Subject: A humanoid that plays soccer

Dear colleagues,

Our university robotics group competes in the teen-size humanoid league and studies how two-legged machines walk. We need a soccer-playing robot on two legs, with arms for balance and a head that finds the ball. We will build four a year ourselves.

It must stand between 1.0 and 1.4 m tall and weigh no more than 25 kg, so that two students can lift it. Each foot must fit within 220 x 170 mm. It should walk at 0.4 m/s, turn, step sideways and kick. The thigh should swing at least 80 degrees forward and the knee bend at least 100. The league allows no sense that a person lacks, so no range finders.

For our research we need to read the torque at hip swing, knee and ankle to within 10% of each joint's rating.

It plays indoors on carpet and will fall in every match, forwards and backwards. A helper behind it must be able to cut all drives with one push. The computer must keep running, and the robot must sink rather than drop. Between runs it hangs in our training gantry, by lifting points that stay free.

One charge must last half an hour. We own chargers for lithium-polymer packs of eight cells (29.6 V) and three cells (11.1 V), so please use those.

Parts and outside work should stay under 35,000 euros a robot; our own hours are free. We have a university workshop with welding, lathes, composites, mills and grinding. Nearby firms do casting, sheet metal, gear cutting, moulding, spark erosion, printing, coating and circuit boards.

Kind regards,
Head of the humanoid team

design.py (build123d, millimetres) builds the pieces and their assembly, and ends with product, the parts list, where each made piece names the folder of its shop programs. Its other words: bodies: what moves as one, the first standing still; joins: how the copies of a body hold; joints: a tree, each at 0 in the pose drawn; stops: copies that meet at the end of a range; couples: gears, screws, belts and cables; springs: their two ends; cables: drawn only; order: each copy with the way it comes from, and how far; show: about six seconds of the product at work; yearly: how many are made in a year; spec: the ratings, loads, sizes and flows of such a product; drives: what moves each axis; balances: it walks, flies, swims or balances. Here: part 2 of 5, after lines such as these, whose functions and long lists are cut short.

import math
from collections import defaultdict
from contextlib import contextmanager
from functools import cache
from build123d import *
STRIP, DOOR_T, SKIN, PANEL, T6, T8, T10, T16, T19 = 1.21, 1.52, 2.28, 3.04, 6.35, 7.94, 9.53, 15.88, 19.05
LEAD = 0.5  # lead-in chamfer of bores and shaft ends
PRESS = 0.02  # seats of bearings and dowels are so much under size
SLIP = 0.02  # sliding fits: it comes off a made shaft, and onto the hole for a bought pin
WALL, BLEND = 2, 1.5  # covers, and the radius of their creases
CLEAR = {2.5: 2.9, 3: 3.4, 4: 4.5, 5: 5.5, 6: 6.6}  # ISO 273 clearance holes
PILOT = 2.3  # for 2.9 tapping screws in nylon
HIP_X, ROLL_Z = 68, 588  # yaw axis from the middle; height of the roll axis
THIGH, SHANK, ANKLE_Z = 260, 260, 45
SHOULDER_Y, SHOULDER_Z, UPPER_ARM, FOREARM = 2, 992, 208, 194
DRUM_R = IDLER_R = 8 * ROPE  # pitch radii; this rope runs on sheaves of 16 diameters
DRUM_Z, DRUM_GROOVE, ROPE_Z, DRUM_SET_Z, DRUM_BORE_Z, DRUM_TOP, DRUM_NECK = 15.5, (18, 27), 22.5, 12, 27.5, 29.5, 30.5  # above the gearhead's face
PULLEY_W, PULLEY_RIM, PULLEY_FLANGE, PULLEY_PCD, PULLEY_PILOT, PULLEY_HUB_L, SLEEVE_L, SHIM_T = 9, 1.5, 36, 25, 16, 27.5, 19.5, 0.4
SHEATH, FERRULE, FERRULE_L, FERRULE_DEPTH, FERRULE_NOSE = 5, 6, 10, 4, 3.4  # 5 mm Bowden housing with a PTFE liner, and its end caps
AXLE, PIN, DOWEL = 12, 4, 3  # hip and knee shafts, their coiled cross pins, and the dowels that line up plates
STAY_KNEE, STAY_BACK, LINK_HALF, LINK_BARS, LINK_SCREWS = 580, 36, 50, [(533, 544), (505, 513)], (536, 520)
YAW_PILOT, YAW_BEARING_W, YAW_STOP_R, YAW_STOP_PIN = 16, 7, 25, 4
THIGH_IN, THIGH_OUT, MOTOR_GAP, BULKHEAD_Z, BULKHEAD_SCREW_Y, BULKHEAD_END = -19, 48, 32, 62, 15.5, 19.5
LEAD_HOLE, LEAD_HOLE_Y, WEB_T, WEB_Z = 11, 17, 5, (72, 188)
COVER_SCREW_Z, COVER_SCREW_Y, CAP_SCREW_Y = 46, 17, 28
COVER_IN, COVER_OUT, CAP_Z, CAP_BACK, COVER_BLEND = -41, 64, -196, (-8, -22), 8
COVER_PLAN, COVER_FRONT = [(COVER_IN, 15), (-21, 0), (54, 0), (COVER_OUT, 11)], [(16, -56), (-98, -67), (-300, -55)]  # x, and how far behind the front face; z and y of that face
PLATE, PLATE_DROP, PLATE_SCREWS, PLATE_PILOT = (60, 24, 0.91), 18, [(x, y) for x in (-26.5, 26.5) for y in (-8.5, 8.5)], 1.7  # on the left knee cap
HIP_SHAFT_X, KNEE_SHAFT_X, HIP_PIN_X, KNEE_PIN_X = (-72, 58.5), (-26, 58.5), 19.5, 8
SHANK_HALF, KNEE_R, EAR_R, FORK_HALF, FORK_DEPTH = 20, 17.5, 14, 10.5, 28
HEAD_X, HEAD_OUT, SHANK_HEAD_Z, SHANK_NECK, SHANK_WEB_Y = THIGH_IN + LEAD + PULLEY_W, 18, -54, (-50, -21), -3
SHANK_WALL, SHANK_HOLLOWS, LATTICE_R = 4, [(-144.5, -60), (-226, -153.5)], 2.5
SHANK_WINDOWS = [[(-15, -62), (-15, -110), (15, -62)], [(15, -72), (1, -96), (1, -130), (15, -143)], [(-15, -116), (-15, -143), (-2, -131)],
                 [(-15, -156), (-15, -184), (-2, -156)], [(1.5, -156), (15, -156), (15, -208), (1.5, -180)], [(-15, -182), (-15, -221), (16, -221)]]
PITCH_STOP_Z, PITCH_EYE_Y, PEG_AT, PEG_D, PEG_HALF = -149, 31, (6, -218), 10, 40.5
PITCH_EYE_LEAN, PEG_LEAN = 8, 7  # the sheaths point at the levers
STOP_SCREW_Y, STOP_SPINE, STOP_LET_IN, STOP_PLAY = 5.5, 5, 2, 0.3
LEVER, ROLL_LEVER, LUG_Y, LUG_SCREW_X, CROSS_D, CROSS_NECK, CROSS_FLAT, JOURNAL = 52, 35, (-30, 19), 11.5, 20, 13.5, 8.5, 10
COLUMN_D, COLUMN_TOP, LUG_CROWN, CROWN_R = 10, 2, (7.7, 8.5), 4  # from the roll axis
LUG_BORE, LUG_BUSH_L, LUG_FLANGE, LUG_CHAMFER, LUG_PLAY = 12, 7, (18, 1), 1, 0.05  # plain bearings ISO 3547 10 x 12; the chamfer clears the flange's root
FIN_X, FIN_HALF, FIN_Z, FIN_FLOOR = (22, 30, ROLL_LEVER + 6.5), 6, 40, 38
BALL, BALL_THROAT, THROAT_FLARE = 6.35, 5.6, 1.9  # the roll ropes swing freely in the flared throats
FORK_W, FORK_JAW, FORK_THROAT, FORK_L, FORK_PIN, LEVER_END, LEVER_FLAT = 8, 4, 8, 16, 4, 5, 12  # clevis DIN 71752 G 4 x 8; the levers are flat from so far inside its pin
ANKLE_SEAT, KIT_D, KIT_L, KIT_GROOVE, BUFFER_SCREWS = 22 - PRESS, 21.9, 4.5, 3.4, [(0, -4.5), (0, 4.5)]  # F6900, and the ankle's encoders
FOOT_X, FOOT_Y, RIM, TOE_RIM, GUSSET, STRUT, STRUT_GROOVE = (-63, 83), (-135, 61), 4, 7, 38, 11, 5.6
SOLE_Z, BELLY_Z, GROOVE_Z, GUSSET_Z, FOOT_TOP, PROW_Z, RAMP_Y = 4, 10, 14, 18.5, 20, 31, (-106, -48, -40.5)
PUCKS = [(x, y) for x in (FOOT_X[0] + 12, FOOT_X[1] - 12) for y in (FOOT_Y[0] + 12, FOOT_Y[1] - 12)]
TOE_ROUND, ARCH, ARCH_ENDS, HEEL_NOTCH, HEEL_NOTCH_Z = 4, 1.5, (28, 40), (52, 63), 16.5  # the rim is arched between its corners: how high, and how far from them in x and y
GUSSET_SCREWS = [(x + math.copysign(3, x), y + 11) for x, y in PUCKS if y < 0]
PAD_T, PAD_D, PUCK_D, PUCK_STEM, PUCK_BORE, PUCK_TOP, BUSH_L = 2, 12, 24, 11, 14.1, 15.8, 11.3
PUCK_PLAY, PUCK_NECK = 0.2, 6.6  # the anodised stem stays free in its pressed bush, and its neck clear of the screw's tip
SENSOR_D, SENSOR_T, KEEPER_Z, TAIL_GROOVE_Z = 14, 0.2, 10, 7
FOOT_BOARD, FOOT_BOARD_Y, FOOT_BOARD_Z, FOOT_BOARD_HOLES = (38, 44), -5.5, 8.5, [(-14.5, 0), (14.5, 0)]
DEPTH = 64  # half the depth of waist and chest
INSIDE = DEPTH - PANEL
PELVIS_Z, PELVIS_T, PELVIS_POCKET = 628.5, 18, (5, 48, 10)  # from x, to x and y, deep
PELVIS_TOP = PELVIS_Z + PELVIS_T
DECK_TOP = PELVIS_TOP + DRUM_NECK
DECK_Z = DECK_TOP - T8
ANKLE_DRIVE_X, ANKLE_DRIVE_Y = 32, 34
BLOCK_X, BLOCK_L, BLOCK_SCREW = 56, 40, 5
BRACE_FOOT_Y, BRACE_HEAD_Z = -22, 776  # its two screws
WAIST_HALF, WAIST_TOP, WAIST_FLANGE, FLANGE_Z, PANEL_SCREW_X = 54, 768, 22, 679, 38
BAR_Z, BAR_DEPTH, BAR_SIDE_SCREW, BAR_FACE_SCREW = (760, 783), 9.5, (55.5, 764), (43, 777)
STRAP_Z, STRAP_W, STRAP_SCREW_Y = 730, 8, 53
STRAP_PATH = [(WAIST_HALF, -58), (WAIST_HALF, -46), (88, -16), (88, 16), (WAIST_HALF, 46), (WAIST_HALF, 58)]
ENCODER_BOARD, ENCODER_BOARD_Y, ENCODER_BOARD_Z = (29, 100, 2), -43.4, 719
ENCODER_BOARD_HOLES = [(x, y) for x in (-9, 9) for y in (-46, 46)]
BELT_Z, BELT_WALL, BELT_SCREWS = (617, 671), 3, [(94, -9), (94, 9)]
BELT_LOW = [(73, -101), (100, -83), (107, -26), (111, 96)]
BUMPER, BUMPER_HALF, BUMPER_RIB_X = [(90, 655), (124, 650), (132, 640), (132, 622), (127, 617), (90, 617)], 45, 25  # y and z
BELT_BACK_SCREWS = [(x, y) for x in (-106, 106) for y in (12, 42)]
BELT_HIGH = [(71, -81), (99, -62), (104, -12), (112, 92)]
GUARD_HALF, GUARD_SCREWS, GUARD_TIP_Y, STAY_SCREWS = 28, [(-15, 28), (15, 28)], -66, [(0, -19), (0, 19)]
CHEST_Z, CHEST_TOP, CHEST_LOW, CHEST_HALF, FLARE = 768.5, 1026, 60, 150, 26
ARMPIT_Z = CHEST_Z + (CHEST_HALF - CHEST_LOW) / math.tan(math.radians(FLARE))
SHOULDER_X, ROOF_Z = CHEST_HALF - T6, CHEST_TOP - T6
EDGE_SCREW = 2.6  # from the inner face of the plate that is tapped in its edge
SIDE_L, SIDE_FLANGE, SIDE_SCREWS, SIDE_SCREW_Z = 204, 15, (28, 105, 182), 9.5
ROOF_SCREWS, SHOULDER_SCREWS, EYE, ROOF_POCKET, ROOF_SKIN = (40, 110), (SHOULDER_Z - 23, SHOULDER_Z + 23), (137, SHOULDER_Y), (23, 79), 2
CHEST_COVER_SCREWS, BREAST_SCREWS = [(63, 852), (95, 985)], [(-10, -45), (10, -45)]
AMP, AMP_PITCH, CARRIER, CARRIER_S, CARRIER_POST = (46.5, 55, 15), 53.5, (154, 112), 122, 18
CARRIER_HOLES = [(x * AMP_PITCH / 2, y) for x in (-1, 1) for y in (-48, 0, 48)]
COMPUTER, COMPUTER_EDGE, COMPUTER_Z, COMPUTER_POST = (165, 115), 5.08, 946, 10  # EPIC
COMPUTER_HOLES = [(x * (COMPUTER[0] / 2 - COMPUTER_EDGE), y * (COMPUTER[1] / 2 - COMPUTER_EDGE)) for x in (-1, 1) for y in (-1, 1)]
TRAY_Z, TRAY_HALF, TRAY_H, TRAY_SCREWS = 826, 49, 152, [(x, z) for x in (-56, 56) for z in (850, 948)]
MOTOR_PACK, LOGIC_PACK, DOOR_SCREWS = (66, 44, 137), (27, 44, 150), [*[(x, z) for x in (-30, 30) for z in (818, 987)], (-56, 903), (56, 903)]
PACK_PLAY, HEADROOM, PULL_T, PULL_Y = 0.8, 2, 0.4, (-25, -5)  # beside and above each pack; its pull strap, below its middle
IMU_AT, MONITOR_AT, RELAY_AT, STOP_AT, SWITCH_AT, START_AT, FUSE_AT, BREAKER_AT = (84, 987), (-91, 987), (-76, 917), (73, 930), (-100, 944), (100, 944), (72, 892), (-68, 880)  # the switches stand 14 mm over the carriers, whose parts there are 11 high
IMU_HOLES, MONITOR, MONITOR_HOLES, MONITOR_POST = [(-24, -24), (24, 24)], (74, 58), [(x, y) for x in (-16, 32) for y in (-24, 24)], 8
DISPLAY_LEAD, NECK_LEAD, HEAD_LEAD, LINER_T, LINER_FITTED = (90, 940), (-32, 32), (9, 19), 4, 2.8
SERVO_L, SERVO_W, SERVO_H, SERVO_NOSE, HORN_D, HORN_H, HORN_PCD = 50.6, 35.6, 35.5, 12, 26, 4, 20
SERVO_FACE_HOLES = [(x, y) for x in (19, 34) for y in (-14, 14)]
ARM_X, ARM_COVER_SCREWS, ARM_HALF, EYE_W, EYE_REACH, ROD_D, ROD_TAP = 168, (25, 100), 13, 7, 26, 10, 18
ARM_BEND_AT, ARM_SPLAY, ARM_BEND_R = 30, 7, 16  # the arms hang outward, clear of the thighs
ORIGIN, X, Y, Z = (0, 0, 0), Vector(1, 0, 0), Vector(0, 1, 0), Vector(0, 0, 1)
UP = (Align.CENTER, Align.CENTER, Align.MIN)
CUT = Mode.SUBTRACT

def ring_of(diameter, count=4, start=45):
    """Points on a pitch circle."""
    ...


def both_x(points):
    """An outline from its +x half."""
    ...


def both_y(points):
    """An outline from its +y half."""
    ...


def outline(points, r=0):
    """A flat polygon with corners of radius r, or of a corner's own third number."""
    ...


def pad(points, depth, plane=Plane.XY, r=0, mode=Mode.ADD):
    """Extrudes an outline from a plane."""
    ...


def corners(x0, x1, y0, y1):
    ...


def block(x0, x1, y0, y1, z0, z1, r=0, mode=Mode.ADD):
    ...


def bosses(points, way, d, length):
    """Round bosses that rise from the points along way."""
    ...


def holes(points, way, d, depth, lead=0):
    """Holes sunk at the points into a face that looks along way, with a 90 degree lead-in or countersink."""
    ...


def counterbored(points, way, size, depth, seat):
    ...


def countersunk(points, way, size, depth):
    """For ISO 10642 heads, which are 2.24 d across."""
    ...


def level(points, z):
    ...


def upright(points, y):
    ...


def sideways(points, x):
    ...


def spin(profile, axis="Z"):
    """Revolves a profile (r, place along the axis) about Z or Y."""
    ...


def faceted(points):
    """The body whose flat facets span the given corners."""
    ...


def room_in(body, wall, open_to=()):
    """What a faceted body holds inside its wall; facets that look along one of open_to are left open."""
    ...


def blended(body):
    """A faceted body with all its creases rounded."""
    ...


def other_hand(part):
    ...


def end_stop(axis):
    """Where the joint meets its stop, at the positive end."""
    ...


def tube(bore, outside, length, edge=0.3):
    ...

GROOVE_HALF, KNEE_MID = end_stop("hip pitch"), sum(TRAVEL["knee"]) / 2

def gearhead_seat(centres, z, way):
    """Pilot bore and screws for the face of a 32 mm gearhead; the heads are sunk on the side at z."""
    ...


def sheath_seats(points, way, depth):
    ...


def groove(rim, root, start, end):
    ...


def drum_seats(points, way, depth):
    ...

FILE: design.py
@cache
def thigh_armour():
    """Thigh cover and knee cap as one faceted shell with blended creases, open behind, above and below."""
    with BuildPart() as shell:
        for inset, mode in ((0, Mode.ADD), (WALL, CUT)):
            for z, y in COVER_FRONT:
                with BuildSketch(Plane.XY.offset(z)):
                    add(outline([*[(x, y + back, COVER_BLEND) for x, back in COVER_PLAN], *[(x, 90 + 2 * inset) for x in (COVER_OUT, COVER_IN)]]))
                    if inset:
                        offset(amount=-inset, kind=Kind.INTERSECTION)
            loft(ruled=True, mode=mode)
        pad([(86, 20), (86, -91), (58, -246), (24, -294), (-9, -299), (-9, -310), (95, -310), (95, 20)], 10, Plane.YZ.offset(COVER_IN - 5), mode=CUT)
        pad([(1, 20), (1, 16), (42, -29), (70, -96), (36, -245), (-4, -296), (-30, -300), (-30, -310), (95, -310), (95, 20)], 10, Plane.YZ.offset(COVER_OUT - 5), mode=CUT)
        pad([(10, 20), (-16, -74, 14), (-32, -92, 14), (-50, -92), (-50, 20)], 200, Plane.XZ.offset(-100), mode=CUT)  # clears the hip
    return shell.part


def cap_zone(gap):
    """Where the armour is knee cap."""
    zone = outline([(-60, -90), (-60, CAP_BACK[0] + gap), (0, CAP_BACK[0] + gap), (20, CAP_BACK[1] + gap), (80, CAP_BACK[1] + gap), (80, -90)])
    return Plane.XY.offset(CAP_Z + gap) * zone


# Inner side, then outer side
CAP_SCREWS = [(COVER_IN, -COVER_SCREW_Y, COVER_SCREW_Z - THIGH), (COVER_OUT, -CAP_SCREW_Y, COVER_SCREW_Z - THIGH)]
COVER_SCREWS = [(COVER_IN, COVER_SCREW_Y, COVER_SCREW_Z - THIGH), (COVER_OUT, COVER_SCREW_Y, -COVER_SCREW_Z), (COVER_OUT, CAP_SCREW_Y, COVER_SCREW_Z - THIGH)]


def armour_standoffs(screws):
    for points, way, length in ((screws[:1], -X, THIGH_IN - T8 - COVER_IN), (screws[1:], X, COVER_OUT - THIGH_OUT - T8)):
        bosses(points, -way, 12, length)
        countersunk(points, way, 3, length)


@cache
def make_left_thigh_cover():
    with BuildPart() as piece:
        add(thigh_armour())
        extrude(cap_zone(0.3), amount=-120, mode=CUT)
        armour_standoffs(COVER_SCREWS)
    return piece.part


@cache
def make_right_thigh_cover():
    return other_hand(make_left_thigh_cover())


def plate_seat():
    """In the middle of the left cap's front face, under its top edge."""
    (top, front), (bottom, back) = COVER_FRONT[1:]
    z = CAP_Z - PLATE_DROP
    return Plane(((COVER_PLAN[1][0] + COVER_PLAN[2][0]) / 2, front + (back - front) * (top - z) / (top - bottom), z), X, (0, bottom - top, front - back))


def on_plate(height):
    return [plate_seat().from_local_coords(p) for p in level(PLATE_SCREWS, height)]


def knee_cap(plate):
    with BuildPart() as piece:
        add(thigh_armour())
        extrude(cap_zone(-0.3), amount=-120, mode=Mode.INTERSECT)
        armour_standoffs(CAP_SCREWS)
        if plate:
            bosses(on_plate(-1), -plate_seat().z_dir, 6, 5.5)
            holes(on_plate(0), plate_seat().z_dir, PLATE_PILOT, 7)
    return piece.part


@cache
def make_left_knee_cap():
    return knee_cap(True)


@cache
def make_right_knee_cap():
    return other_hand(knee_cap(False))


@cache
def make_knee_plate():
    length, width, thickness = PLATE
    with BuildPart() as piece:
        block(-length / 2, length / 2, -width / 2, width / 2, 0, thickness, 2)
        holes(level(PLATE_SCREWS, thickness), Z, 2.5, thickness)
    return piece.part


# ---------------------------------------------------------------- shank, ankle, foot


KNEE_PULLEY_SCREWS = ring_of(PULLEY_PCD, 4, 45 - KNEE_MID)  # the pulley faces the thigh at mid-travel


@cache
def make_left_shank():
    """A lattice beam, hollowed from behind, with the knee's head above and the ankle's fork below."""
    with BuildPart() as piece:
        with BuildSketch(Plane.YZ):
            add(outline(both_x([(14, -10.5), (9.5, -16.5, 10), (9.5, -45), (EAR_R, -200), (EAR_R, -SHANK)])))
            Circle(KNEE_R)
            with Locations((0, -SHANK)):
                Circle(EAR_R)
        extrude(amount=SHANK_HALF, both=True)
        for x0, x1 in ((-SHANK_HALF, HEAD_X), (HEAD_OUT, SHANK_HALF)):  # room for the pulley and its ropes, and for the sleeve
            block(x0, x1, -20, 20, SHANK_HEAD_Z, 20, mode=CUT)
        front = Plane.XZ.offset(-20)
        pad(both_x([(FORK_HALF, -SHANK - 20), (FORK_HALF, FORK_DEPTH - SHANK, 5)]), 40, front, mode=CUT)
        pad(corners(HEAD_X + 5, HEAD_OUT - 5, *SHANK_NECK), 40, front, 5, CUT)
        for hollow in SHANK_HOLLOWS:
            pad(corners(SHANK_WALL - SHANK_HALF, SHANK_HALF - SHANK_WALL, *hollow), 20 - SHANK_WEB_Y, front, 3.2, CUT)
        for window in SHANK_WINDOWS:
            pad(window, 40, front, LATTICE_R, CUT)
        block(-SHANK_HALF, STOP_LET_IN - SHANK_HALF, -20, 20, PITCH_STOP_Z - T10 / 2, PITCH_STOP_Z + T10 / 2 + STOP_PLAY, mode=CUT)  # the pitch stop bears on this groove's lower wall
        holes([(HEAD_OUT, 0, 0)], X, AXLE, HEAD_OUT - HEAD_X, LEAD)
        holes([(HEAD_X, 0, 0)], -X, PULLEY_PILOT, 2.5)
        holes([(KNEE_PIN_X, KNEE_R, 0)], Y, PIN, 2 * KNEE_R, LEAD)
        holes(sideways(KNEE_PULLEY_SCREWS, HEAD_X), -X, 4, 10.5)
        holes([(SHANK_HALF, 0, -SHANK)], X, ANKLE_SEAT, 2 * SHANK_HALF)  # seats of two F6900, the encoder and the cap
        block(SHANK_HALF - KIT_GROOVE, SHANK_HALF, 0, EAR_R, -SHANK - KIT_GROOVE / 2, KIT_GROOVE / 2 - SHANK, mode=CUT)  # for the encoder's lead
        holes(sideways(both_x([(STOP_SCREW_Y, PITCH_STOP_Z)]), STOP_LET_IN - SHANK_HALF), -X, 4, 9)
        holes([(SHANK_HALF, *PEG_AT)], X, PEG_D - PRESS, 2 * SHANK_HALF)
    return piece.part


@cache
def make_right_shank():
    return other_hand(make_left_shank())


def pitch_eye(s):
    """The mouth and the way of a sheath's seat in the pitch stop; s is -1 in front and 1 behind."""
    way = Z.rotate(Axis.X, s * PITCH_EYE_LEAN)
    return Y * s * PITCH_EYE_Y + way * (T10 / 2), way


@cache
def make_pitch_stop():
    """Ends the sheaths of the ankle's pitch ropes before and behind the shank."""
    with BuildPart() as piece:
        spine = -SHANK_HALF - STOP_SPINE
        pad(both_y([(spine, 20, 6), (-5, PITCH_EYE_Y + 5.5, 6), (5.5, PITCH_EYE_Y + 5.5, 4), (5.5, PITCH_EYE_Y - 5.5, 4), (-4, PITCH_EYE_Y - 5.5, 3), (STOP_LET_IN - SHANK_HALF, 16, 2)]), T10, Plane.XY.offset(-T10 / 2))
        for mouth, way in map(pitch_eye, (1, -1)):
            holes([mouth], way, FERRULE_NOSE + 0.2, T10 + 1)
            holes([mouth + way], way, FERRULE + 0.1, FERRULE_DEPTH + 1)
        holes(sideways(both_x([(STOP_SCREW_Y, 0)]), spine), -X, CLEAR[4], STOP_SPINE + STOP_LET_IN)
    return piece.part


PEG, PEG_WAY = [(0, -PEG_HALF), (PEG_D / 2, -PEG_HALF, LEAD), (PEG_D / 2, PEG_HALF, LEAD), (0, PEG_HALF)], Z.rotate(Axis.X, -PEG_LEAN)


def peg_eye(s):
    """The mouth and the way of a sheath's seat in the cross peg; s is 1 on the outer side."""
    return Vector(s * ROLL_LEVER, *PEG_AT) + PEG_WAY * (PEG_D / 2), PEG_WAY


@cache
def make_roll_stop():
    """A peg across the shank, whose ends stop the sheaths of the ankle's roll ropes."""
    with BuildPart() as piece:
        spin(PEG)
        sheath_seats([(PEG_D / 2, 0, s * ROLL_LEVER) for s in (1, -1)], X, PEG_D)
    return piece.part


ANKLE_CAP = [(0, 0), (KIT_D / 2, 0, 0.3), (KIT_D / 2, KIT_L, 0.3), (0, KIT_L)]


@cache
def make_ankle_cap():
    """Closes the inner ear's bore, flush with the shank; it is glued in, as the encoder is in the outer ear."""
    with BuildPart() as piece:
        spin(ANKLE_CAP)
    return piece.part


CROSS_Y = (LUG_Y[0] + LUG_FLANGE[1] + LUG_PLAY, LUG_Y[1] - LUG_FLANGE[1] - LUG_PLAY)
CROSS = [(0, -LEVER - LEVER_END), (JOURNAL / 2, -LEVER - LEVER_END, LEAD), (JOURNAL / 2, CROSS_Y[0]), (CROSS_NECK / 2, CROSS_Y[0]), (CROSS_NECK / 2, -CROSS_D / 2), (CROSS_D / 2, -CROSS_D / 2, LEAD),
         (CROSS_D / 2, CROSS_D / 2, LEAD), (CROSS_NECK / 2, CROSS_D / 2), (CROSS_NECK / 2, CROSS_Y[1]), (JOURNAL / 2, CROSS_Y[1]), (JOURNAL / 2, LEVER + LEVER_END, LEAD), (0, LEVER + LEVER_END)]
LEVER_T, LEVER_RELIEF = FORK_JAW - 0.1, (LEVER - 8.5, 5.5, 3.5)  # y, z and radius


@cache
def make_ankle_cross():
    """The foot rolls on its two journals, whose ends are the levers of the pitch ropes: they are flatted for a DIN 71752 clevis each, and relieved for its throat at the ends of the travel."""
    with BuildPart() as piece:
        spin(CROSS, "Y")
        for s in (1, -1):
            block(s * CROSS_FLAT, s * CROSS_D, *LUG_Y, -CROSS_D, CROSS_D, mode=CUT)
            for end in (1, -1):
                block(s * LEVER_T / 2, s * JOURNAL, end * (LEVER - LEVER_FLAT), end * (LEVER + LEVER_END), -JOURNAL, JOURNAL, mode=CUT)
        holes(sideways(both_x([LEVER_RELIEF[:2]]), JOURNAL / 2), X, 2 * LEVER_RELIEF[2], JOURNAL)
        holes([(CROSS_FLAT, 0, 0)], X, JOURNAL - PRESS, 2 * CROSS_FLAT, LEAD)
        holes(level(both_y([(JOURNAL / 2, LEVER)]), 0), X, FORK_PIN + SLIP, JOURNAL)
    return piece.part


LUG_H = ANKLE_Z - FOOT_TOP
LUG_HALF = LUG_SCREW_X + COLUMN_D / 2


def lug_outline(half):
    return both_x([(*LUG_CROWN, CROWN_R), (LUG_CROWN[0], COLUMN_TOP), (half, COLUMN_TOP), (half, -LUG_H)])


@cache
def make_front_lug():
    """A pillow block between two columns, through which it is screwed to the foot: y is the height, and z = 0 the face toward the shank."""
    with BuildPart() as piece:
        with BuildSketch(Plane.XZ.offset(-LUG_CROWN[1])) as plan:
            add(outline(corners(-LUG_SCREW_X, LUG_SCREW_X, 0, T8 - 1)))
            with Locations(*both_x([(LUG_SCREW_X, COLUMN_D / 2)])):
                Circle(COLUMN_D / 2)
            fillet(plan.vertices().filter_by(lambda corner: corner.Y > COLUMN_D / 2 + 1 and abs(corner.X) < LUG_SCREW_X), 3.5)
        extrude(amount=LUG_CROWN[1] + LUG_H)
        pad(lug_outline(LUG_HALF + 1), COLUMN_D + 2, Plane.XY.offset(-1), mode=Mode.INTERSECT)
        holes([(0, 0, 0)], -Z, LUG_BORE, COLUMN_D, LUG_CHAMFER)
        holes(upright(both_x([(LUG_SCREW_X, COLUMN_D / 2)]), COLUMN_TOP), Y, CLEAR[4], COLUMN_TOP + LUG_H)
    return piece.part


@cache
def make_rear_lug():
    """Flat behind, for the roll encoder"""
    with BuildPart() as piece:
        pad(lug_outline(LUG_HALF - 0.5), T8)
        holes([(0, 0, 0)], -Z, LUG_BORE, T8, LUG_CHAMFER)
        holes(upright(both_x([(LUG_SCREW_X, T8 / 2)]), COLUMN_TOP), Y, CLEAR[4], COLUMN_TOP + LUG_H)
    return piece.part


@cache
def make_roll_buffer():
    """Stands on the foot under the ankle: at each end of the roll, a round ear of the shank lands on one of its slopes, whatever the pitch. y is the height"""
    turn = math.radians(end_stop("ankle roll"))
    slope = [(x, LUG_H - (EAR_R + x * math.sin(turn)) / math.cos(turn)) for x in (13, 4)]
    with BuildPart() as piece:
        pad(both_x([(13, 0), *slope]), T16, Plane.XY.offset(-T16 / 2))
        holes([(x, 0, z) for x, z in BUFFER_SCREWS], -Y, 3, LUG_H)
    return piece.part


LUG_SCREWS = [(x, y) for x in (-LUG_SCREW_X, LUG_SCREW_X) for y in (LUG_Y[0] - COLUMN_D / 2, LUG_Y[1] + T8 / 2)]
BALL_SEATS, BALL_Z = both_x([(ROLL_LEVER, 0)]), FIN_FLOOR - math.sqrt(BALL**2 - BALL_THROAT**2) / 2
KEEPERS = [([(FOOT_X[x > 0], y, KEEPER_Z) for x, y in PUCKS if s * x > 0], X * s) for s in (1, -1)]  # screws that reach into the pucks' grooves


def inside_rim():
    """Leaves a gusset for the sensor at each corner."""
    (x0, x1), (y0, y1) = FOOT_X, FOOT_Y
    side, toe = GUSSET - RIM, GUSSET - TOE_RIM
    return [(x0 + RIM, y0 + side), (x0 + toe, y0 + TOE_RIM), (x1 - toe, y0 + TOE_RIM), (x1 - RIM, y0 + side), (x1 - RIM, y1 - side), (x1 - side, y1 - RIM), (x0 + side, y1 - RIM), (x0 + RIM, y1 - side)]


def strut_root(x, y):
    return (math.copysign(11, x), -42) if y < 0 else (math.copysign(22, x), 14)


def gusset(x, y):
    """The corner over a puck, inside the rim."""
    inward, back = -math.copysign(1, x), -math.copysign(1, y)
    side, end = FOOT_X[x > 0] + inward * RIM, FOOT_Y[y > 0] + back * (RIM if y > 0 else TOE_RIM)
    return corners(side, side + inward * GUSSET, end, end + back * GUSSET)


def foot_plan():
    """A rim, and a hub with four struts to its corners."""
    with BuildSketch() as windows:
        add(outline(inside_rim()))
        add(outline(both_x([(19, -52), (22, -18), (FIN_X[2], -FIN_HALF), (FIN_X[2], FIN_HALF), (19, 30)])), mode=CUT)
        for x, y in PUCKS:
            root = strut_root(x, y)
            with Locations(((x + root[0]) / 2, (y + root[1]) / 2)):
                Rectangle(math.dist((x, y), root), STRUT, math.degrees(math.atan2(y - root[1], x - root[0])), mode=CUT)
        inner = [v for f in windows.faces() for v in f.vertices() if f.is_inside(sum((e.position_at(0.5).sub(Vector(v)).normalized() for e in f.edges() if v in e.vertices()), Vector(v)))]
        fillet(inner, 3.5)
    with BuildSketch() as plan:
        add(outline(corners(*FOOT_X, *FOOT_Y), 5))
        add(windows.sketch, mode=CUT)
    return plan.sketch

@cache
def make_left_foot():
    """Heights are from the floor. The front struts rise to the ankle, and the corners are sunk inside the rim. Each roll rope ends in a ball, which swivels under the top of a fin."""
    (x0, x1), (y0, y1) = FOOT_X, FOOT_Y
    with BuildPart() as prow:
        extrude(Plane.XY.offset(FOOT_TOP) * foot_plan(), amount=PROW_Z - FOOT_TOP)
        pad([(RAMP_Y[0], FOOT_TOP), (RAMP_Y[1], PROW_Z), (RAMP_Y[2], PROW_Z), (RAMP_Y[2], FOOT_TOP)], x1 - x0 - 16, Plane.YZ.offset(x0 + 8), mode=Mode.INTERSECT)
    with BuildPart() as piece:
        extrude(Plane.XY.offset(SOLE_Z) * foot_plan(), amount=FOOT_TOP - SOLE_Z)
        add(prow.part)
        pad([(y0, SOLE_Z), (y0, FOOT_TOP, TOE_ROUND), (y0 + TOE_RIM, FOOT_TOP), (y0 + TOE_RIM, PROW_Z), (y1, PROW_Z), (y1, SOLE_Z)], x1 - x0, Plane.YZ.offset(x0), mode=Mode.INTERSECT)
        for s in (1, -1):
            pad([(s * FIN_X[0], FOOT_TOP), (s * FIN_X[1], FIN_Z), (s * FIN_X[2], FIN_Z), (s * FIN_X[2], FOOT_TOP)], 2 * FIN_HALF, Plane.XZ.offset(-FIN_HALF))
        pad(inside_rim(), BELLY_Z - SOLE_Z, Plane.XY.offset(SOLE_Z), 7, CUT)
        block(x0 + ARCH_ENDS[0], x1 - ARCH_ENDS[0], y0, y1, SOLE_Z, SOLE_Z + ARCH, mode=CUT)
        block(x0, x1, y0 + ARCH_ENDS[1], y1 - ARCH_ENDS[1], SOLE_Z, SOLE_Z + ARCH, mode=CUT)
        block(*HEEL_NOTCH, y1 - 2 * RIM, y1 + RIM, HEEL_NOTCH_Z, FOOT_TOP, 3.5, CUT)
        for x, y in PUCKS:
            pad(gusset(x, y), PROW_Z - GUSSET_Z, Plane.XY.offset(GUSSET_Z), 3.5, CUT)
            puck, root = Vector(x, y), Vector(strut_root(x, y))
            along = (root - puck).normalized()
            with BuildSketch(Plane.XY.offset(GROOVE_Z)):  # leaves two ribs on each strut
                SlotCenterPoint((puck + root) / 2 + along * 4, root - along * 10, STRUT_GROOVE)
            extrude(amount=PROW_Z - GROOVE_Z, mode=CUT)
        studs = [(x, y + FOOT_BOARD_Y) for x, y in FOOT_BOARD_HOLES]
        bosses(level(studs, FOOT_BOARD_Z), Z, 6, BELLY_Z - FOOT_BOARD_Z)
        holes(level(studs, FOOT_BOARD_Z), -Z, 2.5, 8)
        holes(level(GUSSET_SCREWS, GUSSET_Z), Z, 3, 7)
        holes(level(PUCKS, SOLE_Z), -Z, PUCK_BORE, PUCK_TOP + SENSOR_T - SOLE_Z)
        for reach, top in ((2.1, PUCK_TOP + SENSOR_T), (4, TAIL_GROOVE_Z)):  # grooves for the sensors' tails
            with BuildSketch(Plane.XY.offset(SOLE_Z)):
                for x, y in PUCKS:
                    SlotCenterPoint((x - math.copysign(reach, x), y - math.copysign(reach, y)), (x, y), 5.6)
            extrude(amount=top - SOLE_Z, mode=CUT)
        for points, way in KEEPERS:
            holes(points, way, 3, 6, 1.86)
        holes(level(LUG_SCREWS, FOOT_TOP), Z, 4, FOOT_TOP - BELLY_Z)
        holes(level(BALL_SEATS, BELLY_Z), -Z, 6.5, FIN_FLOOR - BELLY_Z)
        holes(level(BALL_SEATS, FIN_Z), Z, BALL_THROAT, FIN_Z - FIN_FLOOR, THROAT_FLARE)
        counterbored(level(BUFFER_SCREWS, BELLY_Z), -Z, 3, FOOT_TOP - BELLY_Z, 3.5)
    return piece.part


@cache
def make_right_foot():
    return other_hand(make_left_foot())


PUCK_STEM_R, PUCK_GROOVE = (PUCK_STEM - PUCK_PLAY) / 2, (PUCK_NECK / 2, KEEPER_Z - 2.1, KEEPER_Z + 1.8)
PUCK = [(0, PAD_T), (PUCK_D / 2, PAD_T), (PUCK_D / 2, SOLE_Z - 0.5), (PUCK_STEM_R, SOLE_Z - 0.5), *groove(PUCK_STEM_R, *PUCK_GROOVE),
        (PUCK_STEM_R, PUCK_TOP - 0.5, 0.3), (4.7, PUCK_TOP - 0.5), (4.7, PUCK_TOP), (0, PUCK_TOP)]


@cache
def make_puck():
    """Slides in its bush, which takes all side loads, and only presses on the 9.5 mm active area of a force sensor. Its small pad keeps the floor's push near the axis; in the air it hangs 0.3 lower, on a screw in its groove"""
    with BuildPart() as piece:
        spin(PUCK)
    return piece.part


PUCK_BUSH = tube(PUCK_STEM, PUCK_BORE + 0.04, BUSH_L)


@cache
def make_puck_bush():
    """PTFE, pressed in flush with the sole; the puck's screw passes through its wall and keeps it"""
    with BuildPart() as piece:
        spin(PUCK_BUSH)
        holes([(PUCK_BORE / 2 + LEAD, 0, KEEPER_Z - SOLE_Z)], X, CLEAR[3], PUCK_BORE / 2)
    return piece.part


def disc(d, thickness):
    with BuildPart() as piece:
        Cylinder(d / 2, thickness, align=UP)
    return piece.part


@cache
def make_sole_pad():
    return disc(PAD_D, PAD_T)


def bare_board(length, width, thickness, screws, size):
    with BuildPart() as piece:
        block(-length / 2, length / 2, -width / 2, width / 2, 0, thickness)
        holes(level(screws, thickness), Z, size + 0.2, thickness)
    return piece.part


@cache
def make_foot_board():
    return bare_board(*FOOT_BOARD, 1.6, FOOT_BOARD_HOLES, 2.5)


# ---------------------------------------------------------------- pelvis and waist

YAW_AXES = both_x([(HIP_X, 0)])
ANKLE_DRIVES = both_y(both_x([(ANKLE_DRIVE_X, ANKLE_DRIVE_Y)]))
BLOCK_SCREWS = both_y(both_x([(BLOCK_X, ANKLE_DRIVE_Y - BLOCK_SCREW), (BLOCK_X, ANKLE_DRIVE_Y + BLOCK_SCREW)]))
BLOCK_DOWELS = both_y(both_x([(BLOCK_X, ANKLE_DRIVE_Y)]))
PELVIS_MID = PELVIS_Z + PELVIS_T / 2
YAW_STOPS = [(HIP_X - x, y) for x, y in both_y(ring_of(2 * YAW_STOP_R, 1, end_stop("hip yaw") + math.degrees(math.asin(YAW_STOP_PIN / YAW_STOP_R))))]


@cache
def make_pelvis():
    """Faced on both sides, from which the yaw bearings' seats are sunk. Behind the belt"""
    with BuildPart() as piece:
        pad(both_y(both_x([(100, 13, 4), (78, 23, 6), (61, 23, 3), (61, 55, 3), (46, INSIDE)])), PELVIS_T)
        drum_seats(level(ANKLE_DRIVES, PELVIS_T), Z, PELVIS_T)
        for s in (1, -1):
            block(-16, 16, s * 25, s * 55, 0, PELVIS_T, 8, CUT)
        block(-42, 42, -14, 14, 0, PELVIS_T, 10, CUT)  # the legs' harness
        for s in (1, -1):
            block(s * PELVIS_POCKET[0], s * PELVIS_POCKET[1], -PELVIS_POCKET[1], PELVIS_POCKET[1], 0, PELVIS_POCKET[2], 7, CUT)
        holes(level(YAW_AXES, PELVIS_T), Z, 29, PELVIS_T)
        for z, way in ((PELVIS_T, Z), (0, -Z)):
            holes(level(YAW_AXES, z), way, 32 - PRESS, YAW_BEARING_W, LEAD)  # seats of the 71804
        holes(level(both_x(YAW_STOPS), PELVIS_T), Z, YAW_STOP_PIN - PRESS, PELVIS_T)
        holes(level(BLOCK_DOWELS, PELVIS_T), Z, DOWEL - PRESS, PELVIS_T)
        holes(level(BLOCK_SCREWS + both_x(BELT_SCREWS), PELVIS_T), Z, 4, 13.5)
        holes(level(STAY_SCREWS, PELVIS_T), Z, CLEAR[3], PELVIS_T)
        for s in (1, -1):
            holes(upright(both_x([(PANEL_SCREW_X, PELVIS_T / 2)]), s * INSIDE), Y * s, 4, 10.5)
    return piece.part


@cache
def make_sheath_block():
    """Carries the drive deck and stops the two sheaths of one ankle drive"""
    height = DECK_Z - PELVIS_TOP
    with BuildPart() as piece:
        block(-T8 / 2, T8 / 2, -BLOCK_L / 2, BLOCK_L / 2, 0, height)
        sheath_seats(sideways(both_x([(DRUM_R, DECK_TOP - ROPE_Z - PELVIS_TOP)]), T8 / 2), X, T8)
        holes(level(both_y([(0, BLOCK_SCREW)]), height), Z, CLEAR[4], height)
        holes([(0, 0, height)], Z, DOWEL + 0.1, height)
    return piece.part


@cache
def make_drive_deck():
    """Both yaw drives and the four ankle drives stand on it."""
    with BuildPart() as piece:
        pad(both_y(both_x([(HIP_X + 19, 19, 14), (61, 19, 3), (61, 55, 3), (17, 51, 2), (17, -ENCODER_BOARD_Y)])), T8)
        gearhead_seat(YAW_AXES + ANKLE_DRIVES, 0, -Z)
        block(-40, 40, -12, 12, 0, T8, 10, CUT)
        block(-12, 12, 18, 37, 0, T8, 6, CUT)
        holes(level([*BLOCK_SCREWS, (0, BRACE_FOOT_Y)], T8), Z, CLEAR[4], T8)
        holes(level(BLOCK_DOWELS, 0), -Z, DOWEL + SLIP, T8, LEAD)
        holes([(x, ENCODER_BOARD_Y, ENCODER_BOARD_Z + y - DECK_Z) for x, y in ENCODER_BOARD_HOLES if y < 0], -Y, 3, 8.5)
    return piece.part


def channel(half, flange, t):
    """A bent U, open to +y, with inner radii of one thickness."""
    return both_x([(half - t, t, t), (half - t, flange), (half, flange), (half, 0, 2 * t)])


WAIST_WINDOWS = [[(25, 764), (-15, 729), (25, 691)], [(17, 762), (-25, 762), (-25, 726)], [(-25, 730), (-25, 686), (21, 686)]]
WAIST_TAB, WAIST_WINDOW_R = WAIST_HALF - 7, 3.5


@cache
def make_waist_panel():
    """Front and back of the waist box: y is the height, and z = 0 the outer face."""
    with BuildPart() as piece:
        pad(channel(WAIST_HALF, WAIST_FLANGE, PANEL), WAIST_TOP - FLANGE_Z, Plane.XZ.offset(-WAIST_TOP))
        block(-WAIST_TAB, WAIST_TAB, PELVIS_Z, FLANGE_Z, 0, PANEL)
        for window in WAIST_WINDOWS:
            pad(window, PANEL, r=WAIST_WINDOW_R, mode=CUT)
        holes(level(both_x([(PANEL_SCREW_X, PELVIS_MID)]), 0), -Z, CLEAR[4], PANEL)
        for s in (1, -1):
            holes([(s * WAIST_HALF, BAR_SIDE_SCREW[1], DEPTH - BAR_SIDE_SCREW[0])], X * s, CLEAR[3], PANEL)
            holes([(s * WAIST_HALF, STRAP_Z, DEPTH - STRAP_SCREW_Y)], X * s, 3, PANEL)
    return piece.part


TONGUE_Y = ENCODER_BOARD_Y - ENCODER_BOARD[2]


@cache
def make_waist_brace():
    """The diagonal of the waist, from the deck's front to the rear bar, between the ankle drives: x runs backward, and y is the height"""
    foot, head = BRACE_FOOT_Y, -TONGUE_Y
    with BuildPart() as piece:
        pad([(foot - 7, DECK_TOP), (foot + 8, DECK_TOP), (foot + 8, DECK_TOP + 9, 4), (head - 5, BRACE_HEAD_Z - 10, 2), (head, BRACE_HEAD_Z - 10), (head, BAR_Z[1]), (head - 15, BAR_Z[1], 3),
             (head - 15, BRACE_HEAD_Z - 4, 4), (foot - 7, DECK_TOP + 12, 4)], T6)
        holes([(foot, DECK_TOP, T6 / 2)], -Y, 4, 10.5)
        holes([(head, BRACE_HEAD_Z, T6 / 2)], X, 4, 11.5)
    return piece.part


@cache
def make_waist_bar():
    """Joins waist and chest, in front and behind; the front one holds the encoder board, and the rear one the brace"""
    end, tongue = WAIST_HALF - PANEL, TONGUE_Y
    with BuildPart() as piece:
        pad(both_x([(end, -INSIDE, 3.2), (end, BAR_DEPTH - INSIDE), (14, BAR_DEPTH - INSIDE, 5), (14, tongue)]), BAR_Z[1] - BAR_Z[0], Plane.XY.offset(BAR_Z[0]))
        holes(upright(both_x([BAR_FACE_SCREW]), -INSIDE), -Y, 3, BAR_DEPTH)
        counterbored([(0, -INSIDE, BRACE_HEAD_Z)], -Y, 4, INSIDE + tongue, 4.5)
        holes([(x, tongue, ENCODER_BOARD_Z + y) for x, y in ENCODER_BOARD_HOLES if y > 0], Y, 3, 8.5)
        for s in (1, -1):
            holes([(s * end, -BAR_SIDE_SCREW[0], BAR_SIDE_SCREW[1])], X * s, 3, 8)
    return piece.part


@cache
def make_motor_strap():
    """Keeps the leads against the yaw motor."""
    with BuildPart() as piece:
        with BuildSketch():
            with BuildLine():
                FilletPolyline(*[(x + STRIP / 2, y) for x, y in STRAP_PATH], radius=2.5 * STRIP)
                offset(amount=STRIP / 2, kind=Kind.INTERSECTION)
            make_face()
            Rectangle(200, 2 * STRAP_PATH[-1][1], mode=Mode.INTERSECT)
        extrude(amount=STRAP_W / 2, both=True)
        holes(level(both_y([(WAIST_HALF + STRIP, STRAP_SCREW_Y)]), 0), X, CLEAR[3], STRIP)
    return piece.part


@cache
def make_encoder_board():
    return bare_board(*ENCODER_BOARD, ENCODER_BOARD_HOLES, 3)


BELT_FRONT = Plane((0, BELT_LOW[0][1], BELT_Z[0]), X, (0, BELT_Z[0] - BELT_Z[1], BELT_HIGH[0][1] - BELT_LOW[0][1]))
BELT_INNER = BELT_WALL * math.cos(math.atan2(BELT_HIGH[0][1] - BELT_LOW[0][1], BELT_Z[1] - BELT_Z[0]))


def on_belt(depth):
    """The groin guard's screws, so far behind the belt's front."""
    return [BELT_FRONT.from_local_coords((x, y, -depth)) for x, y in GUARD_SCREWS]


BELT_REAR = Plane((0, BELT_LOW[-1][1], BELT_Z[0]), -X, (0, BELT_Z[1] - BELT_Z[0], BELT_LOW[-1][1] - BELT_HIGH[-1][1]))


def behind_belt(depth):
    return [BELT_REAR.from_local_coords((x, y, -depth)) for x, y in BELT_BACK_SCREWS]


@cache
def belt_ring():
    with BuildPart() as piece:
        for inset, mode in ((0, Mode.ADD), (BELT_WALL, CUT)):
            for z, plan in zip(BELT_Z, (BELT_LOW, BELT_HIGH)):
                with BuildSketch(Plane.XY.offset(z)):
                    add(outline(both_x([*[(*p, 2 * BELT_WALL) for p in plan[:2]], *plan[2:]])))
                    if inset:
                        offset(amount=-inset, kind=Kind.INTERSECTION)
            loft(ruled=True, mode=mode)
    return piece.part


@cache
def make_belt():
    """Open behind, so that it slides off forward."""
    with BuildPart() as piece:
        add(belt_ring())
        split(bisect_by=BELT_REAR.offset(-BELT_WALL), keep=Keep.BOTTOM)
        for x, y in BELT_BACK_SCREWS:
            pad(corners(x - 4, x + 4, y - 4, y + 4), 11, BELT_REAR.offset(-BELT_WALL - 11))
        holes(behind_belt(BELT_WALL), BELT_REAR.z_dir, PILOT, 9)
        for s in (1, -1):
            block(s * 89, s * 104, -13, 13, PELVIS_TOP, PELVIS_TOP + 4)  # rests on the pelvis
        holes(level(both_x(BELT_SCREWS), PELVIS_TOP + 4), Z, CLEAR[4], 4)
        holes(on_belt(0), BELT_FRONT.z_dir, CLEAR[3], BELT_WALL)
    return piece.part


@cache
def make_belt_back():
    """In a backward fall its bumper lands before the roll motors, and two ribs pass the blow to the pelvis."""
    bumper = faceted([(s * (BUMPER_HALF - (y - BUMPER[0][0]) / 6), y, z) for y, z in BUMPER for s in (1, -1)])
    room = room_in(bumper, BELT_WALL, (-Y, -Z))
    with BuildPart() as piece:
        add(bumper)
        add(room, mode=CUT)
        add(belt_ring())
        pad(corners(-109, 109, 1, 53), BELT_WALL, BELT_REAR.offset(-BELT_WALL))
        split(bisect_by=BELT_REAR.offset(-BELT_WALL), keep=Keep.TOP)
        for s in (1, -1):
            block(s * BUMPER_RIB_X - BELT_WALL / 2, s * BUMPER_RIB_X + BELT_WALL / 2, DEPTH + 0.3, BUMPER[2][0] - 1, PELVIS_Z, BUMPER[2][1])
        holes(behind_belt(0), BELT_REAR.z_dir, CLEAR[3], BELT_WALL)
    return piece.part


@cache
def make_groin_guard():
    """Hooks round the front of the belt."""
    with BuildPart() as piece:
        pad([(-76, 686), (-95, 686), (-119, 620), (-96, 524), (GUARD_TIP_Y, 499), (GUARD_TIP_Y, 520), (-76, 525), (-89, 611), (-89, 616.6), (-101.15, 616.6), (-80.85, 671.4), (-76, 671.4)],
            2 * GUARD_HALF, Plane.YZ.offset(-GUARD_HALF))
        fillet([edge for facet in piece.faces() if facet.normal_at().Y < -0.5 for edge in facet.edges()], BLEND)
        pad([(-116, 613), (-94, 525), (GUARD_TIP_Y - 3, 504), (GUARD_TIP_Y - 3, 613)], 2 * (GUARD_HALF - WALL), Plane.YZ.offset(WALL - GUARD_HALF), mode=CUT)
        for x0, x1 in ((WALL - GUARD_HALF, -20), (-10, 10), (20, GUARD_HALF - WALL)):  # two ribs take its screws
            pad([(-93.5, 684), (-116.5, 620), (-116, 612), (-100, 612), (-100, 618), (-80, 671), (-80, 684)], x1 - x0, Plane.YZ.offset(x0), mode=CUT)
        holes(on_belt(0), -BELT_FRONT.z_dir, PILOT, 9)
    return piece.part


@cache
def make_crotch_stay():
    """Hangs under the pelvis and backs the groin guard's tip: x runs backward, and y is the height."""
    with BuildPart() as piece:
        pad([(-25, PELVIS_Z), (-25, STAY_KNEE, 10), (GUARD_TIP_Y + 1, 519, 3), (GUARD_TIP_Y + 1, 509, 3), (STAY_BACK, 516), (STAY_BACK, PELVIS_Z)], T6)
        pad([(-17, 616), (-17, STAY_KNEE - 3), (-44, 537), (29, 539), (29, 616)], T6, r=4, mode=CUT)
        pad([(-49, 529), (-57, 518), (29, 523), (29, 532)], T6, r=3, mode=CUT)
        holes([(y, PELVIS_Z, T6 / 2) for _, y in STAY_SCREWS], Y, 3, 9)
        holes([(STAY_BACK, z, T6 / 2) for z in LINK_SCREWS], X, 3, 7.5)
    return piece.part


@cache
def make_cross_link():
    """Two bars that reach from the stay toward both hips, and keep the legs' leads out of the crotch: y is the height."""
    (upper_foot, upper_top), (lower_foot, lower_top) = LINK_BARS
    with BuildPart() as piece:
        pad(both_x([(LINK_HALF, upper_top), (LINK_HALF, upper_foot), (5, upper_foot), (5, lower_top), (LINK_HALF, lower_top), (LINK_HALF, lower_foot)]), PANEL, r=3)
        holes([(0, z, PANEL) for z in LINK_SCREWS], Z, CLEAR[3], PANEL)
    return piece.part


# ---------------------------------------------------------------- chest

SIDE = Plane((CHEST_LOW, 0, CHEST_Z), (math.sin(math.radians(FLARE)), 0, math.cos(math.radians(FLARE))), (-math.cos(math.radians(FLARE)), 0, math.sin(math.radians(FLARE))))
CHEST_SCREWS = both_x([BAR_FACE_SCREW, *[(x, ROOF_Z + EDGE_SCREW) for x in ROOF_SCREWS], *[(SHOULDER_X + EDGE_SCREW, z) for z in SHOULDER_SCREWS],
                       *[tuple(SIDE.from_local_coords((s, 0, SIDE_SCREW_Z)))[::2] for s in SIDE_SCREWS]])
CHEST_OUTLINE = both_x([(CHEST_LOW, CHEST_Z), (CHEST_HALF, ARMPIT_Z), (CHEST_HALF, CHEST_TOP)])
STANDOFF_HOLE = 4.2


def tray_outline(margin):
    return -TRAY_HALF - margin, TRAY_HALF + margin, TRAY_Z - margin, TRAY_Z + TRAY_H + margin


def about(centre, points):
    return [(centre[0] + x, centre[1] + y) for x, y in points]


@cache
def make_chest_front():
    """y is the height, and z = 0 the inner face."""
    with BuildPart() as piece:
        pad(CHEST_OUTLINE, PANEL)
        pad(both_x([(27, 802), (54, 994)]), PANEL, r=9, mode=CUT)
        countersunk(level(CHEST_SCREWS, PANEL), Z, 3, PANEL)
        holes(level(both_x(CHEST_COVER_SCREWS), PANEL), Z, CLEAR[3], PANEL)
        holes(level(about((0, COMPUTER_Z), COMPUTER_HOLES), PANEL), Z, STANDOFF_HOLE, PANEL)
        holes(level([DISPLAY_LEAD], PANEL), Z, LEAD_HOLE, PANEL)
        for s in (1, -1):
            block(s * 64, s * 80, 905, 985, 0, PANEL, 6, CUT)  # under the covers
    return piece.part


@cache
def make_chest_back():
    """Carries the packs, the stop circuit and the inertial unit; z = 0 is the outer face"""
    with BuildPart() as piece:
        pad(CHEST_OUTLINE, PANEL)
        block(*tray_outline(WALL + 0.3), 0, PANEL, mode=CUT)
        for s in (1, -1):
            for k in range(3):
                block(s * (118 + 8 * k), s * (122 + 8 * k), 965, 1005, 0, PANEL, 1.9, CUT)  # vents
        for k in range(-4, 5):
            block(10 * k - 2, 10 * k + 2, 788, 808, 0, PANEL, 1.9, CUT)
        countersunk(level(CHEST_SCREWS, 0), -Z, 3, PANEL)
        holes(level(TRAY_SCREWS, 0), -Z, CLEAR[3], PANEL)
        holes(level([*DOOR_SCREWS, *about(IMU_AT, IMU_HOLES), (RELAY_AT[0], RELAY_AT[1] + 20)], 0), -Z, 3, PANEL)
        holes(level(about(MONITOR_AT, MONITOR_HOLES), 0), -Z, STANDOFF_HOLE, PANEL)
        holes(level([STOP_AT, SWITCH_AT, START_AT], 0), -Z, 16.3, PANEL)
        holes(level([FUSE_AT, BREAKER_AT], 0), -Z, 12.3, PANEL)
    return piece.part


NECK_SERVO_SCREWS = [(y, x) for x, y in SERVO_FACE_HOLES]
SHOULDER_SERVO_SCREWS = [(SHOULDER_Y - x, SHOULDER_Z + y) for x, y in SERVO_FACE_HOLES]


@cache
def make_chest_top():
    with BuildPart() as piece:
        block(-SHOULDER_X, SHOULDER_X, -INSIDE, INSIDE, 0, T6)
        for s in (1, -1):
            block(s * 84, s * 118, -46, 46, 0, T6, 6, CUT)  # warm air leaves under the covers
            block(s * ROOF_POCKET[0], s * ROOF_POCKET[1], -50, 50, 0, T6 - ROOF_SKIN, 7, CUT)
            holes(upright(both_x([(x, EDGE_SCREW) for x in ROOF_SCREWS]), s * INSIDE), Y * s, 3, 9)
        holes([(0, 0, T6)], Z, 33.5, T6)
        holes(level([NECK_LEAD], T6), Z, LEAD_HOLE, T6)
        holes(level(NECK_SERVO_SCREWS, T6), Z, CLEAR[2.5], T6)
        holes(level(BREAST_SCREWS, T6), Z, CLEAR[3], T6)
        holes(level(both_x([EYE]), T6), Z, 5, T6)
    return piece.part


@cache
def make_shoulder_plate():
    """x runs backward, y from the shoulder's axis, and z = 0 is the inner face."""
    half = CHEST_TOP - SHOULDER_Z
    with BuildPart() as piece:
        block(-INSIDE, INSIDE, -half, half, 0, T6)
        for x0, x1 in ((-56, -39), (22, 50)):
            block(x0, x1, -18, 18, 0, T6, 4, CUT)
        holes([(SHOULDER_Y, 0, T6)], Z, HORN_D + 2, T6)
        holes(level(about((0, -SHOULDER_Z), SHOULDER_SERVO_SCREWS), T6), Z, CLEAR[2.5], T6)
        for s in (1, -1):
            holes([(s * INSIDE, z - SHOULDER_Z, EDGE_SCREW) for z in SHOULDER_SCREWS], X * s, 3, 9)
    return piece.part


SIDE_START, SIDE_TAPER, SLOT_END, NOTCH_L, NOTCH_W, NOTCH_PITCH = 1, 16, 56, 8, 3.5, 15
MOTOR_SLOT = both_y([(0, 39), (SLOT_END, 20, 2)])


def motor_slot():
    """Three notches in its end comb the leads."""
    with BuildSketch() as slot:
        add(outline(MOTOR_SLOT))
        with Locations((SLOT_END, 0)), GridLocations(0, NOTCH_PITCH, 1, 3):
            SlotOverall(2 * NOTCH_L, NOTCH_W)
    return slot.sketch


@cache
def make_chest_side():
    """The slanted side, and the heat sink of six amplifiers: x runs up the slope, and z = 0 is the outer face."""
    with BuildPart() as piece:
        pad(channel(INSIDE, SIDE_FLANGE, SKIN), SIDE_L - SIDE_START, Plane.YZ.offset(SIDE_START))
        pad([(SIDE_START, -1), (SIDE_START, 2 * SKIN), (SIDE_START + SIDE_TAPER, SIDE_FLANGE), (SIDE_L - SIDE_TAPER, SIDE_FLANGE), (SIDE_L, 2 * SKIN), (SIDE_L, -1)],
            2 * DEPTH, Plane.XZ.offset(-DEPTH), mode=Mode.INTERSECT)
        extrude(motor_slot(), amount=SKIN, mode=CUT)
        holes(level(about((CARRIER_S, 0), CARRIER_HOLES), 0), -Z, STANDOFF_HOLE, SKIN)
        for s in (1, -1):
            holes([(along, s * INSIDE, SIDE_SCREW_Z) for along in SIDE_SCREWS], Y * s, STANDOFF_HOLE, SKIN)
    return piece.part


@cache
def make_amplifier_carrier():
    return bare_board(*CARRIER, 1.6, CARRIER_HOLES, 3)


@cache
def make_battery_monitor():
    return bare_board(*MONITOR, 1.6, MONITOR_HOLES, 3)


TRAY_DEPTH = MOTOR_PACK[1] + LINER_FITTED - PANEL
PACKS = {"Motor pack": (MOTOR_PACK, MOTOR_PACK[0] / 2 + PACK_PLAY - TRAY_HALF), "Logic pack": (LOGIC_PACK, TRAY_HALF - PACK_PLAY - LOGIC_PACK[0] / 2)}  # size, and x of the middle


@cache
def make_battery_tray():
    """y is the height, and z = 0 the face on the chest's back"""
    with BuildPart() as piece:
        block(*tray_outline(WALL), 0, TRAY_DEPTH + WALL)
        block(*tray_outline(0.3), 0, LINER_T - PANEL, mode=CUT)
        for x, y in TRAY_SCREWS:
            block(math.copysign(TRAY_HALF, x), x + math.copysign(4, x), y - 4, y + 4, 0, 10)
        for (width, _, height), x in PACKS.values():
            sides, middle = (x - width / 2 - PACK_PLAY, x + width / 2 + PACK_PLAY), TRAY_Z + height / 2
            block(*sides, TRAY_Z, TRAY_Z + height + HEADROOM, -PANEL, TRAY_DEPTH - 5, mode=CUT)
            block(*sides, TRAY_Z, TRAY_Z + height + 0.6, -PANEL, TRAY_DEPTH, mode=CUT)  # the last few millimetres hold it down
            block(*sides, middle + PULL_Y[0] - 2, middle + PULL_Y[1] + 2, 0, TRAY_DEPTH + PULL_T + 0.2, mode=CUT)  # the pull strap
        block(-TRAY_HALF + 6, 12, TRAY_Z + MOTOR_PACK[2], TRAY_Z + TRAY_H + WALL, 0, TRAY_DEPTH - 6, mode=CUT)  # plug and leads
        block(26, TRAY_HALF - 5, TRAY_Z + TRAY_H, TRAY_Z + TRAY_H + WALL, 0, 20, mode=CUT)
        for x0, x1 in ((-40, 10), (26, 42)):
            block(x0, x1, TRAY_Z + 20, TRAY_Z + 120, TRAY_DEPTH, TRAY_DEPTH + WALL, 6, CUT)
        holes(level(TRAY_SCREWS, 0), -Z, PILOT, 9)
    return piece.part


DOOR_EAR = DOOR_SCREWS[-1]
DOOR_OUTLINE = both_x([(TRAY_HALF + 4, TRAY_Z - 14), (TRAY_HALF + 4, DOOR_EAR[1] - 14), (DOOR_EAR[0] + 5, DOOR_EAR[1] - 5), (DOOR_EAR[0] + 5, DOOR_EAR[1] + 5), (TRAY_HALF + 4, DOOR_EAR[1] + 14),
                       (TRAY_HALF + 4, TRAY_Z + TRAY_H + 14)])


@cache
def make_battery_door():
    with BuildPart() as piece:
        pad(DOOR_OUTLINE, DOOR_T, r=4)
        holes(level(DOOR_SCREWS, 0), -Z, CLEAR[3], DOOR_T)
    return piece.part


@cache
def make_door_liner():
    """Foam that presses both packs into the tray"""
    with BuildPart() as piece:
        block(*tray_outline(0), 0, LINER_T)
    return piece.part


# Corners of the left chest cover from its foot, over the shoulder, to its tail: inner edge, outer edge
CHEST_COVER = [((37, -60, 778), (80, -60, 778)), ((37, -75, 782), (79, -75, 782)), ((56, -120, 921), (104, -120, 921)), ((73, -65.6, 1042), (124, -71, 1030)),
               ((77, 27, 1076), (127, 34, 1067)), ((77, 60, 1074), (128, 72, 1067)), ((78, 94, 1056), (129, 114, 1044)), ((78, 94, 1020), (129, 114, 1020))]
DISPLAY = Plane((88, -92.6, 982), (1, 0, -0.11), (0, -109, 49))
DISPLAY_OUTLINE, DISPLAY_T, DISPLAY_LAMP = [(-8, -38, 2), (8, -38, 2), (8, 15, 2), (18, 18, 3), (18, 26, 3), (6, 38, 3), (-8, 38, 3)], 4, (11.5, 22)


def chest_cover(display):
    skin = faceted([corner for pair in CHEST_COVER for corner in pair])
    room, outside = room_in(skin, WALL), blended(skin)
    with BuildPart() as piece:
        add(skin)
        add(room, mode=CUT)
        for x, z in CHEST_COVER_SCREWS:
            bosses([(x, -DEPTH, z)], -Y, 9, 60)
        if display:
            pad([(-11, -41), (11, -41), (11, 10), (21, 14), (21, 41), (-11, 41)], DISPLAY_T + WALL - 1, DISPLAY.offset(-DISPLAY_T - WALL))
        add(outside, mode=Mode.INTERSECT)
        block(0, CHEST_HALF, -DEPTH, 2 * CHEST_HALF, CHEST_Z, CHEST_TOP, mode=CUT)
        holes(upright(CHEST_COVER_SCREWS, -DEPTH), Y, PILOT, 9)
        if display:
            extrude(DISPLAY.offset(1) * offset(outline(DISPLAY_OUTLINE), 0.2, mode=Mode.PRIVATE), amount=-DISPLAY_T - 1, mode=CUT)
            holes([DISPLAY.from_local_coords((0, -28, 0))], DISPLAY.z_dir, 7, DISPLAY_T + WALL + 1)
    return piece.part


@cache
def make_left_chest_cover():
    return chest_cover(True)


@cache
def make_right_chest_cover():
    return other_hand(chest_cover(False))


@cache
def make_breastbone():
    """Hangs before the chest's window, and hoods the foot of the neck."""
    with BuildPart() as piece:
        pad([(-101, 935, BLEND), (-80, 1037, 7), (2, 1039), (30, 1050), (42, 1050), (42, CHEST_TOP), (-DEPTH, CHEST_TOP), (-DEPTH, 995), (-87, 931, BLEND)], 48, Plane.YZ.offset(-24))
        pad(both_x([(13.5, -105), (17, -78), (18, -34), (23, -14), (23, 42)]), 130, Plane.XY.offset(925), mode=Mode.INTERSECT)
        pad([(-98, 937), (-78, 1034.5, 5), (-51, 1035), (-51, 1020), (-60, 1020), (-60, 990), (-85, 933.5)], 25, Plane.YZ.offset(-12.5), mode=CUT)  # hollow behind
        block(-15, 15, -39, -19.5, CHEST_TOP, 1035, mode=CUT)
        holes([(0, 0, 1051)], Z, 34, 26)
        block(-18, 18, 12, 39, CHEST_TOP, CHEST_TOP + 6, mode=CUT)  # over the neck servo's screws
        holes(level(BREAST_SCREWS, CHEST_TOP), -Z, PILOT, 9)
    return piece.part


# ---------------------------------------------------------------- arm

HORN_SCREWS = ring_of(HORN_PCD, 4, 0)

ARM_HUB_L = ARM_X - SHOULDER_X - HORN_H
ARM_HUB = tube(8, HORN_D, ARM_HUB_L)


@cache
def make_arm_hub():
    with BuildPart() as piece:
        spin(ARM_HUB)
        holes(level(HORN_SCREWS, ARM_HUB_L), Z, CLEAR[2.5], ARM_HUB_L)
    return piece.part


ARM_SETBACK, ARM_LEG = ARM_BEND_R * math.tan(math.radians(ARM_SPLAY / 2)), UPPER_ARM - ARM_BEND_AT
ARM_SLANT = Plane(Pos(ARM_BEND_AT, 0, T6) * Rot(0, -ARM_SPLAY, 0))  # the outer face beyond the bend


def arm_root(end):
    with BuildSketch() as root:
        Circle(15)
        add(outline(both_y([(0, 15), (20, ARM_HALF), (end, ARM_HALF)])))
    return root.sketch


def arm_leg(start):
    """x runs from the bend to the elbow."""
    with BuildSketch() as leg:
        add(outline(both_y([(start, ARM_HALF), (ARM_LEG - 50, ARM_HALF), (ARM_LEG, 8)])))
        with Locations((ARM_LEG, 0)):
            Circle(8)
        for x0, x1 in ((33, 92), (108, 142)):
            add(outline(corners(x0, x1, -6.5, 6.5), 6), mode=CUT)
    return leg.sketch


@cache
def make_upper_arm():
    """x runs from the shoulder to the elbow, and it is bent outward; inside the cover"""
    tangent = ARM_BEND_AT - ARM_SETBACK
    with BuildPart() as piece:
        extrude(arm_root(tangent), amount=T6)
        revolve(piece.faces().sort_by(Axis.X)[-1], Axis((tangent, 0, T6 + ARM_BEND_R), -Y), ARM_SPLAY)
        extrude(ARM_SLANT * arm_leg(ARM_SETBACK), amount=T6, dir=-ARM_SLANT.z_dir)
        holes([(0, 0, T6)], Z, 8, T6)
        holes(level(HORN_SCREWS, T6), Z, CLEAR[2.5], T6)
        holes([ARM_SLANT.from_local_coords((ARM_LEG, 0, 0))], ARM_SLANT.z_dir, CLEAR[6], T6)
        for s in (1, -1):  # one edge for each hand
            holes([ARM_SLANT.from_local_coords((along, s * ARM_HALF, -T6 / 2)) for along in ARM_COVER_SCREWS], Y * s, 3, 10)
    return piece.part


ROD_L = FOREARM - 2 * EYE_REACH
FOREARM_ROD = [(0, 0), (ROD_D / 2, 0, 1), (ROD_D / 2, ROD_L, 1), (0, ROD_L)]


@cache
def make_forearm():
    with BuildPart() as piece:
        spin(FOREARM_ROD)
        holes([(0, 0, 0)], -Z, 6, ROD_TAP)
        holes([(0, 0, ROD_L)], Z, 6, ROD_TAP)
    return piece.part


KNOB = [(0, 0), (12, 0, 2), (12, 12, 3), (0, 12)]


@cache
def make_knob():
    """The round nut that clamps the elbow, and the tip of the arm."""
    with BuildPart() as piece:
        spin(KNOB)
        holes([(0, 0, 12)], Z, 6, 12)
    return piece.part


ARM_COVER = [(33, 177, 26, 157, 47), (-24, 199, 32, 165, 53), (-191, 227, 20, 187, 27)]  # z; x and half width of the outer face, and of the open side
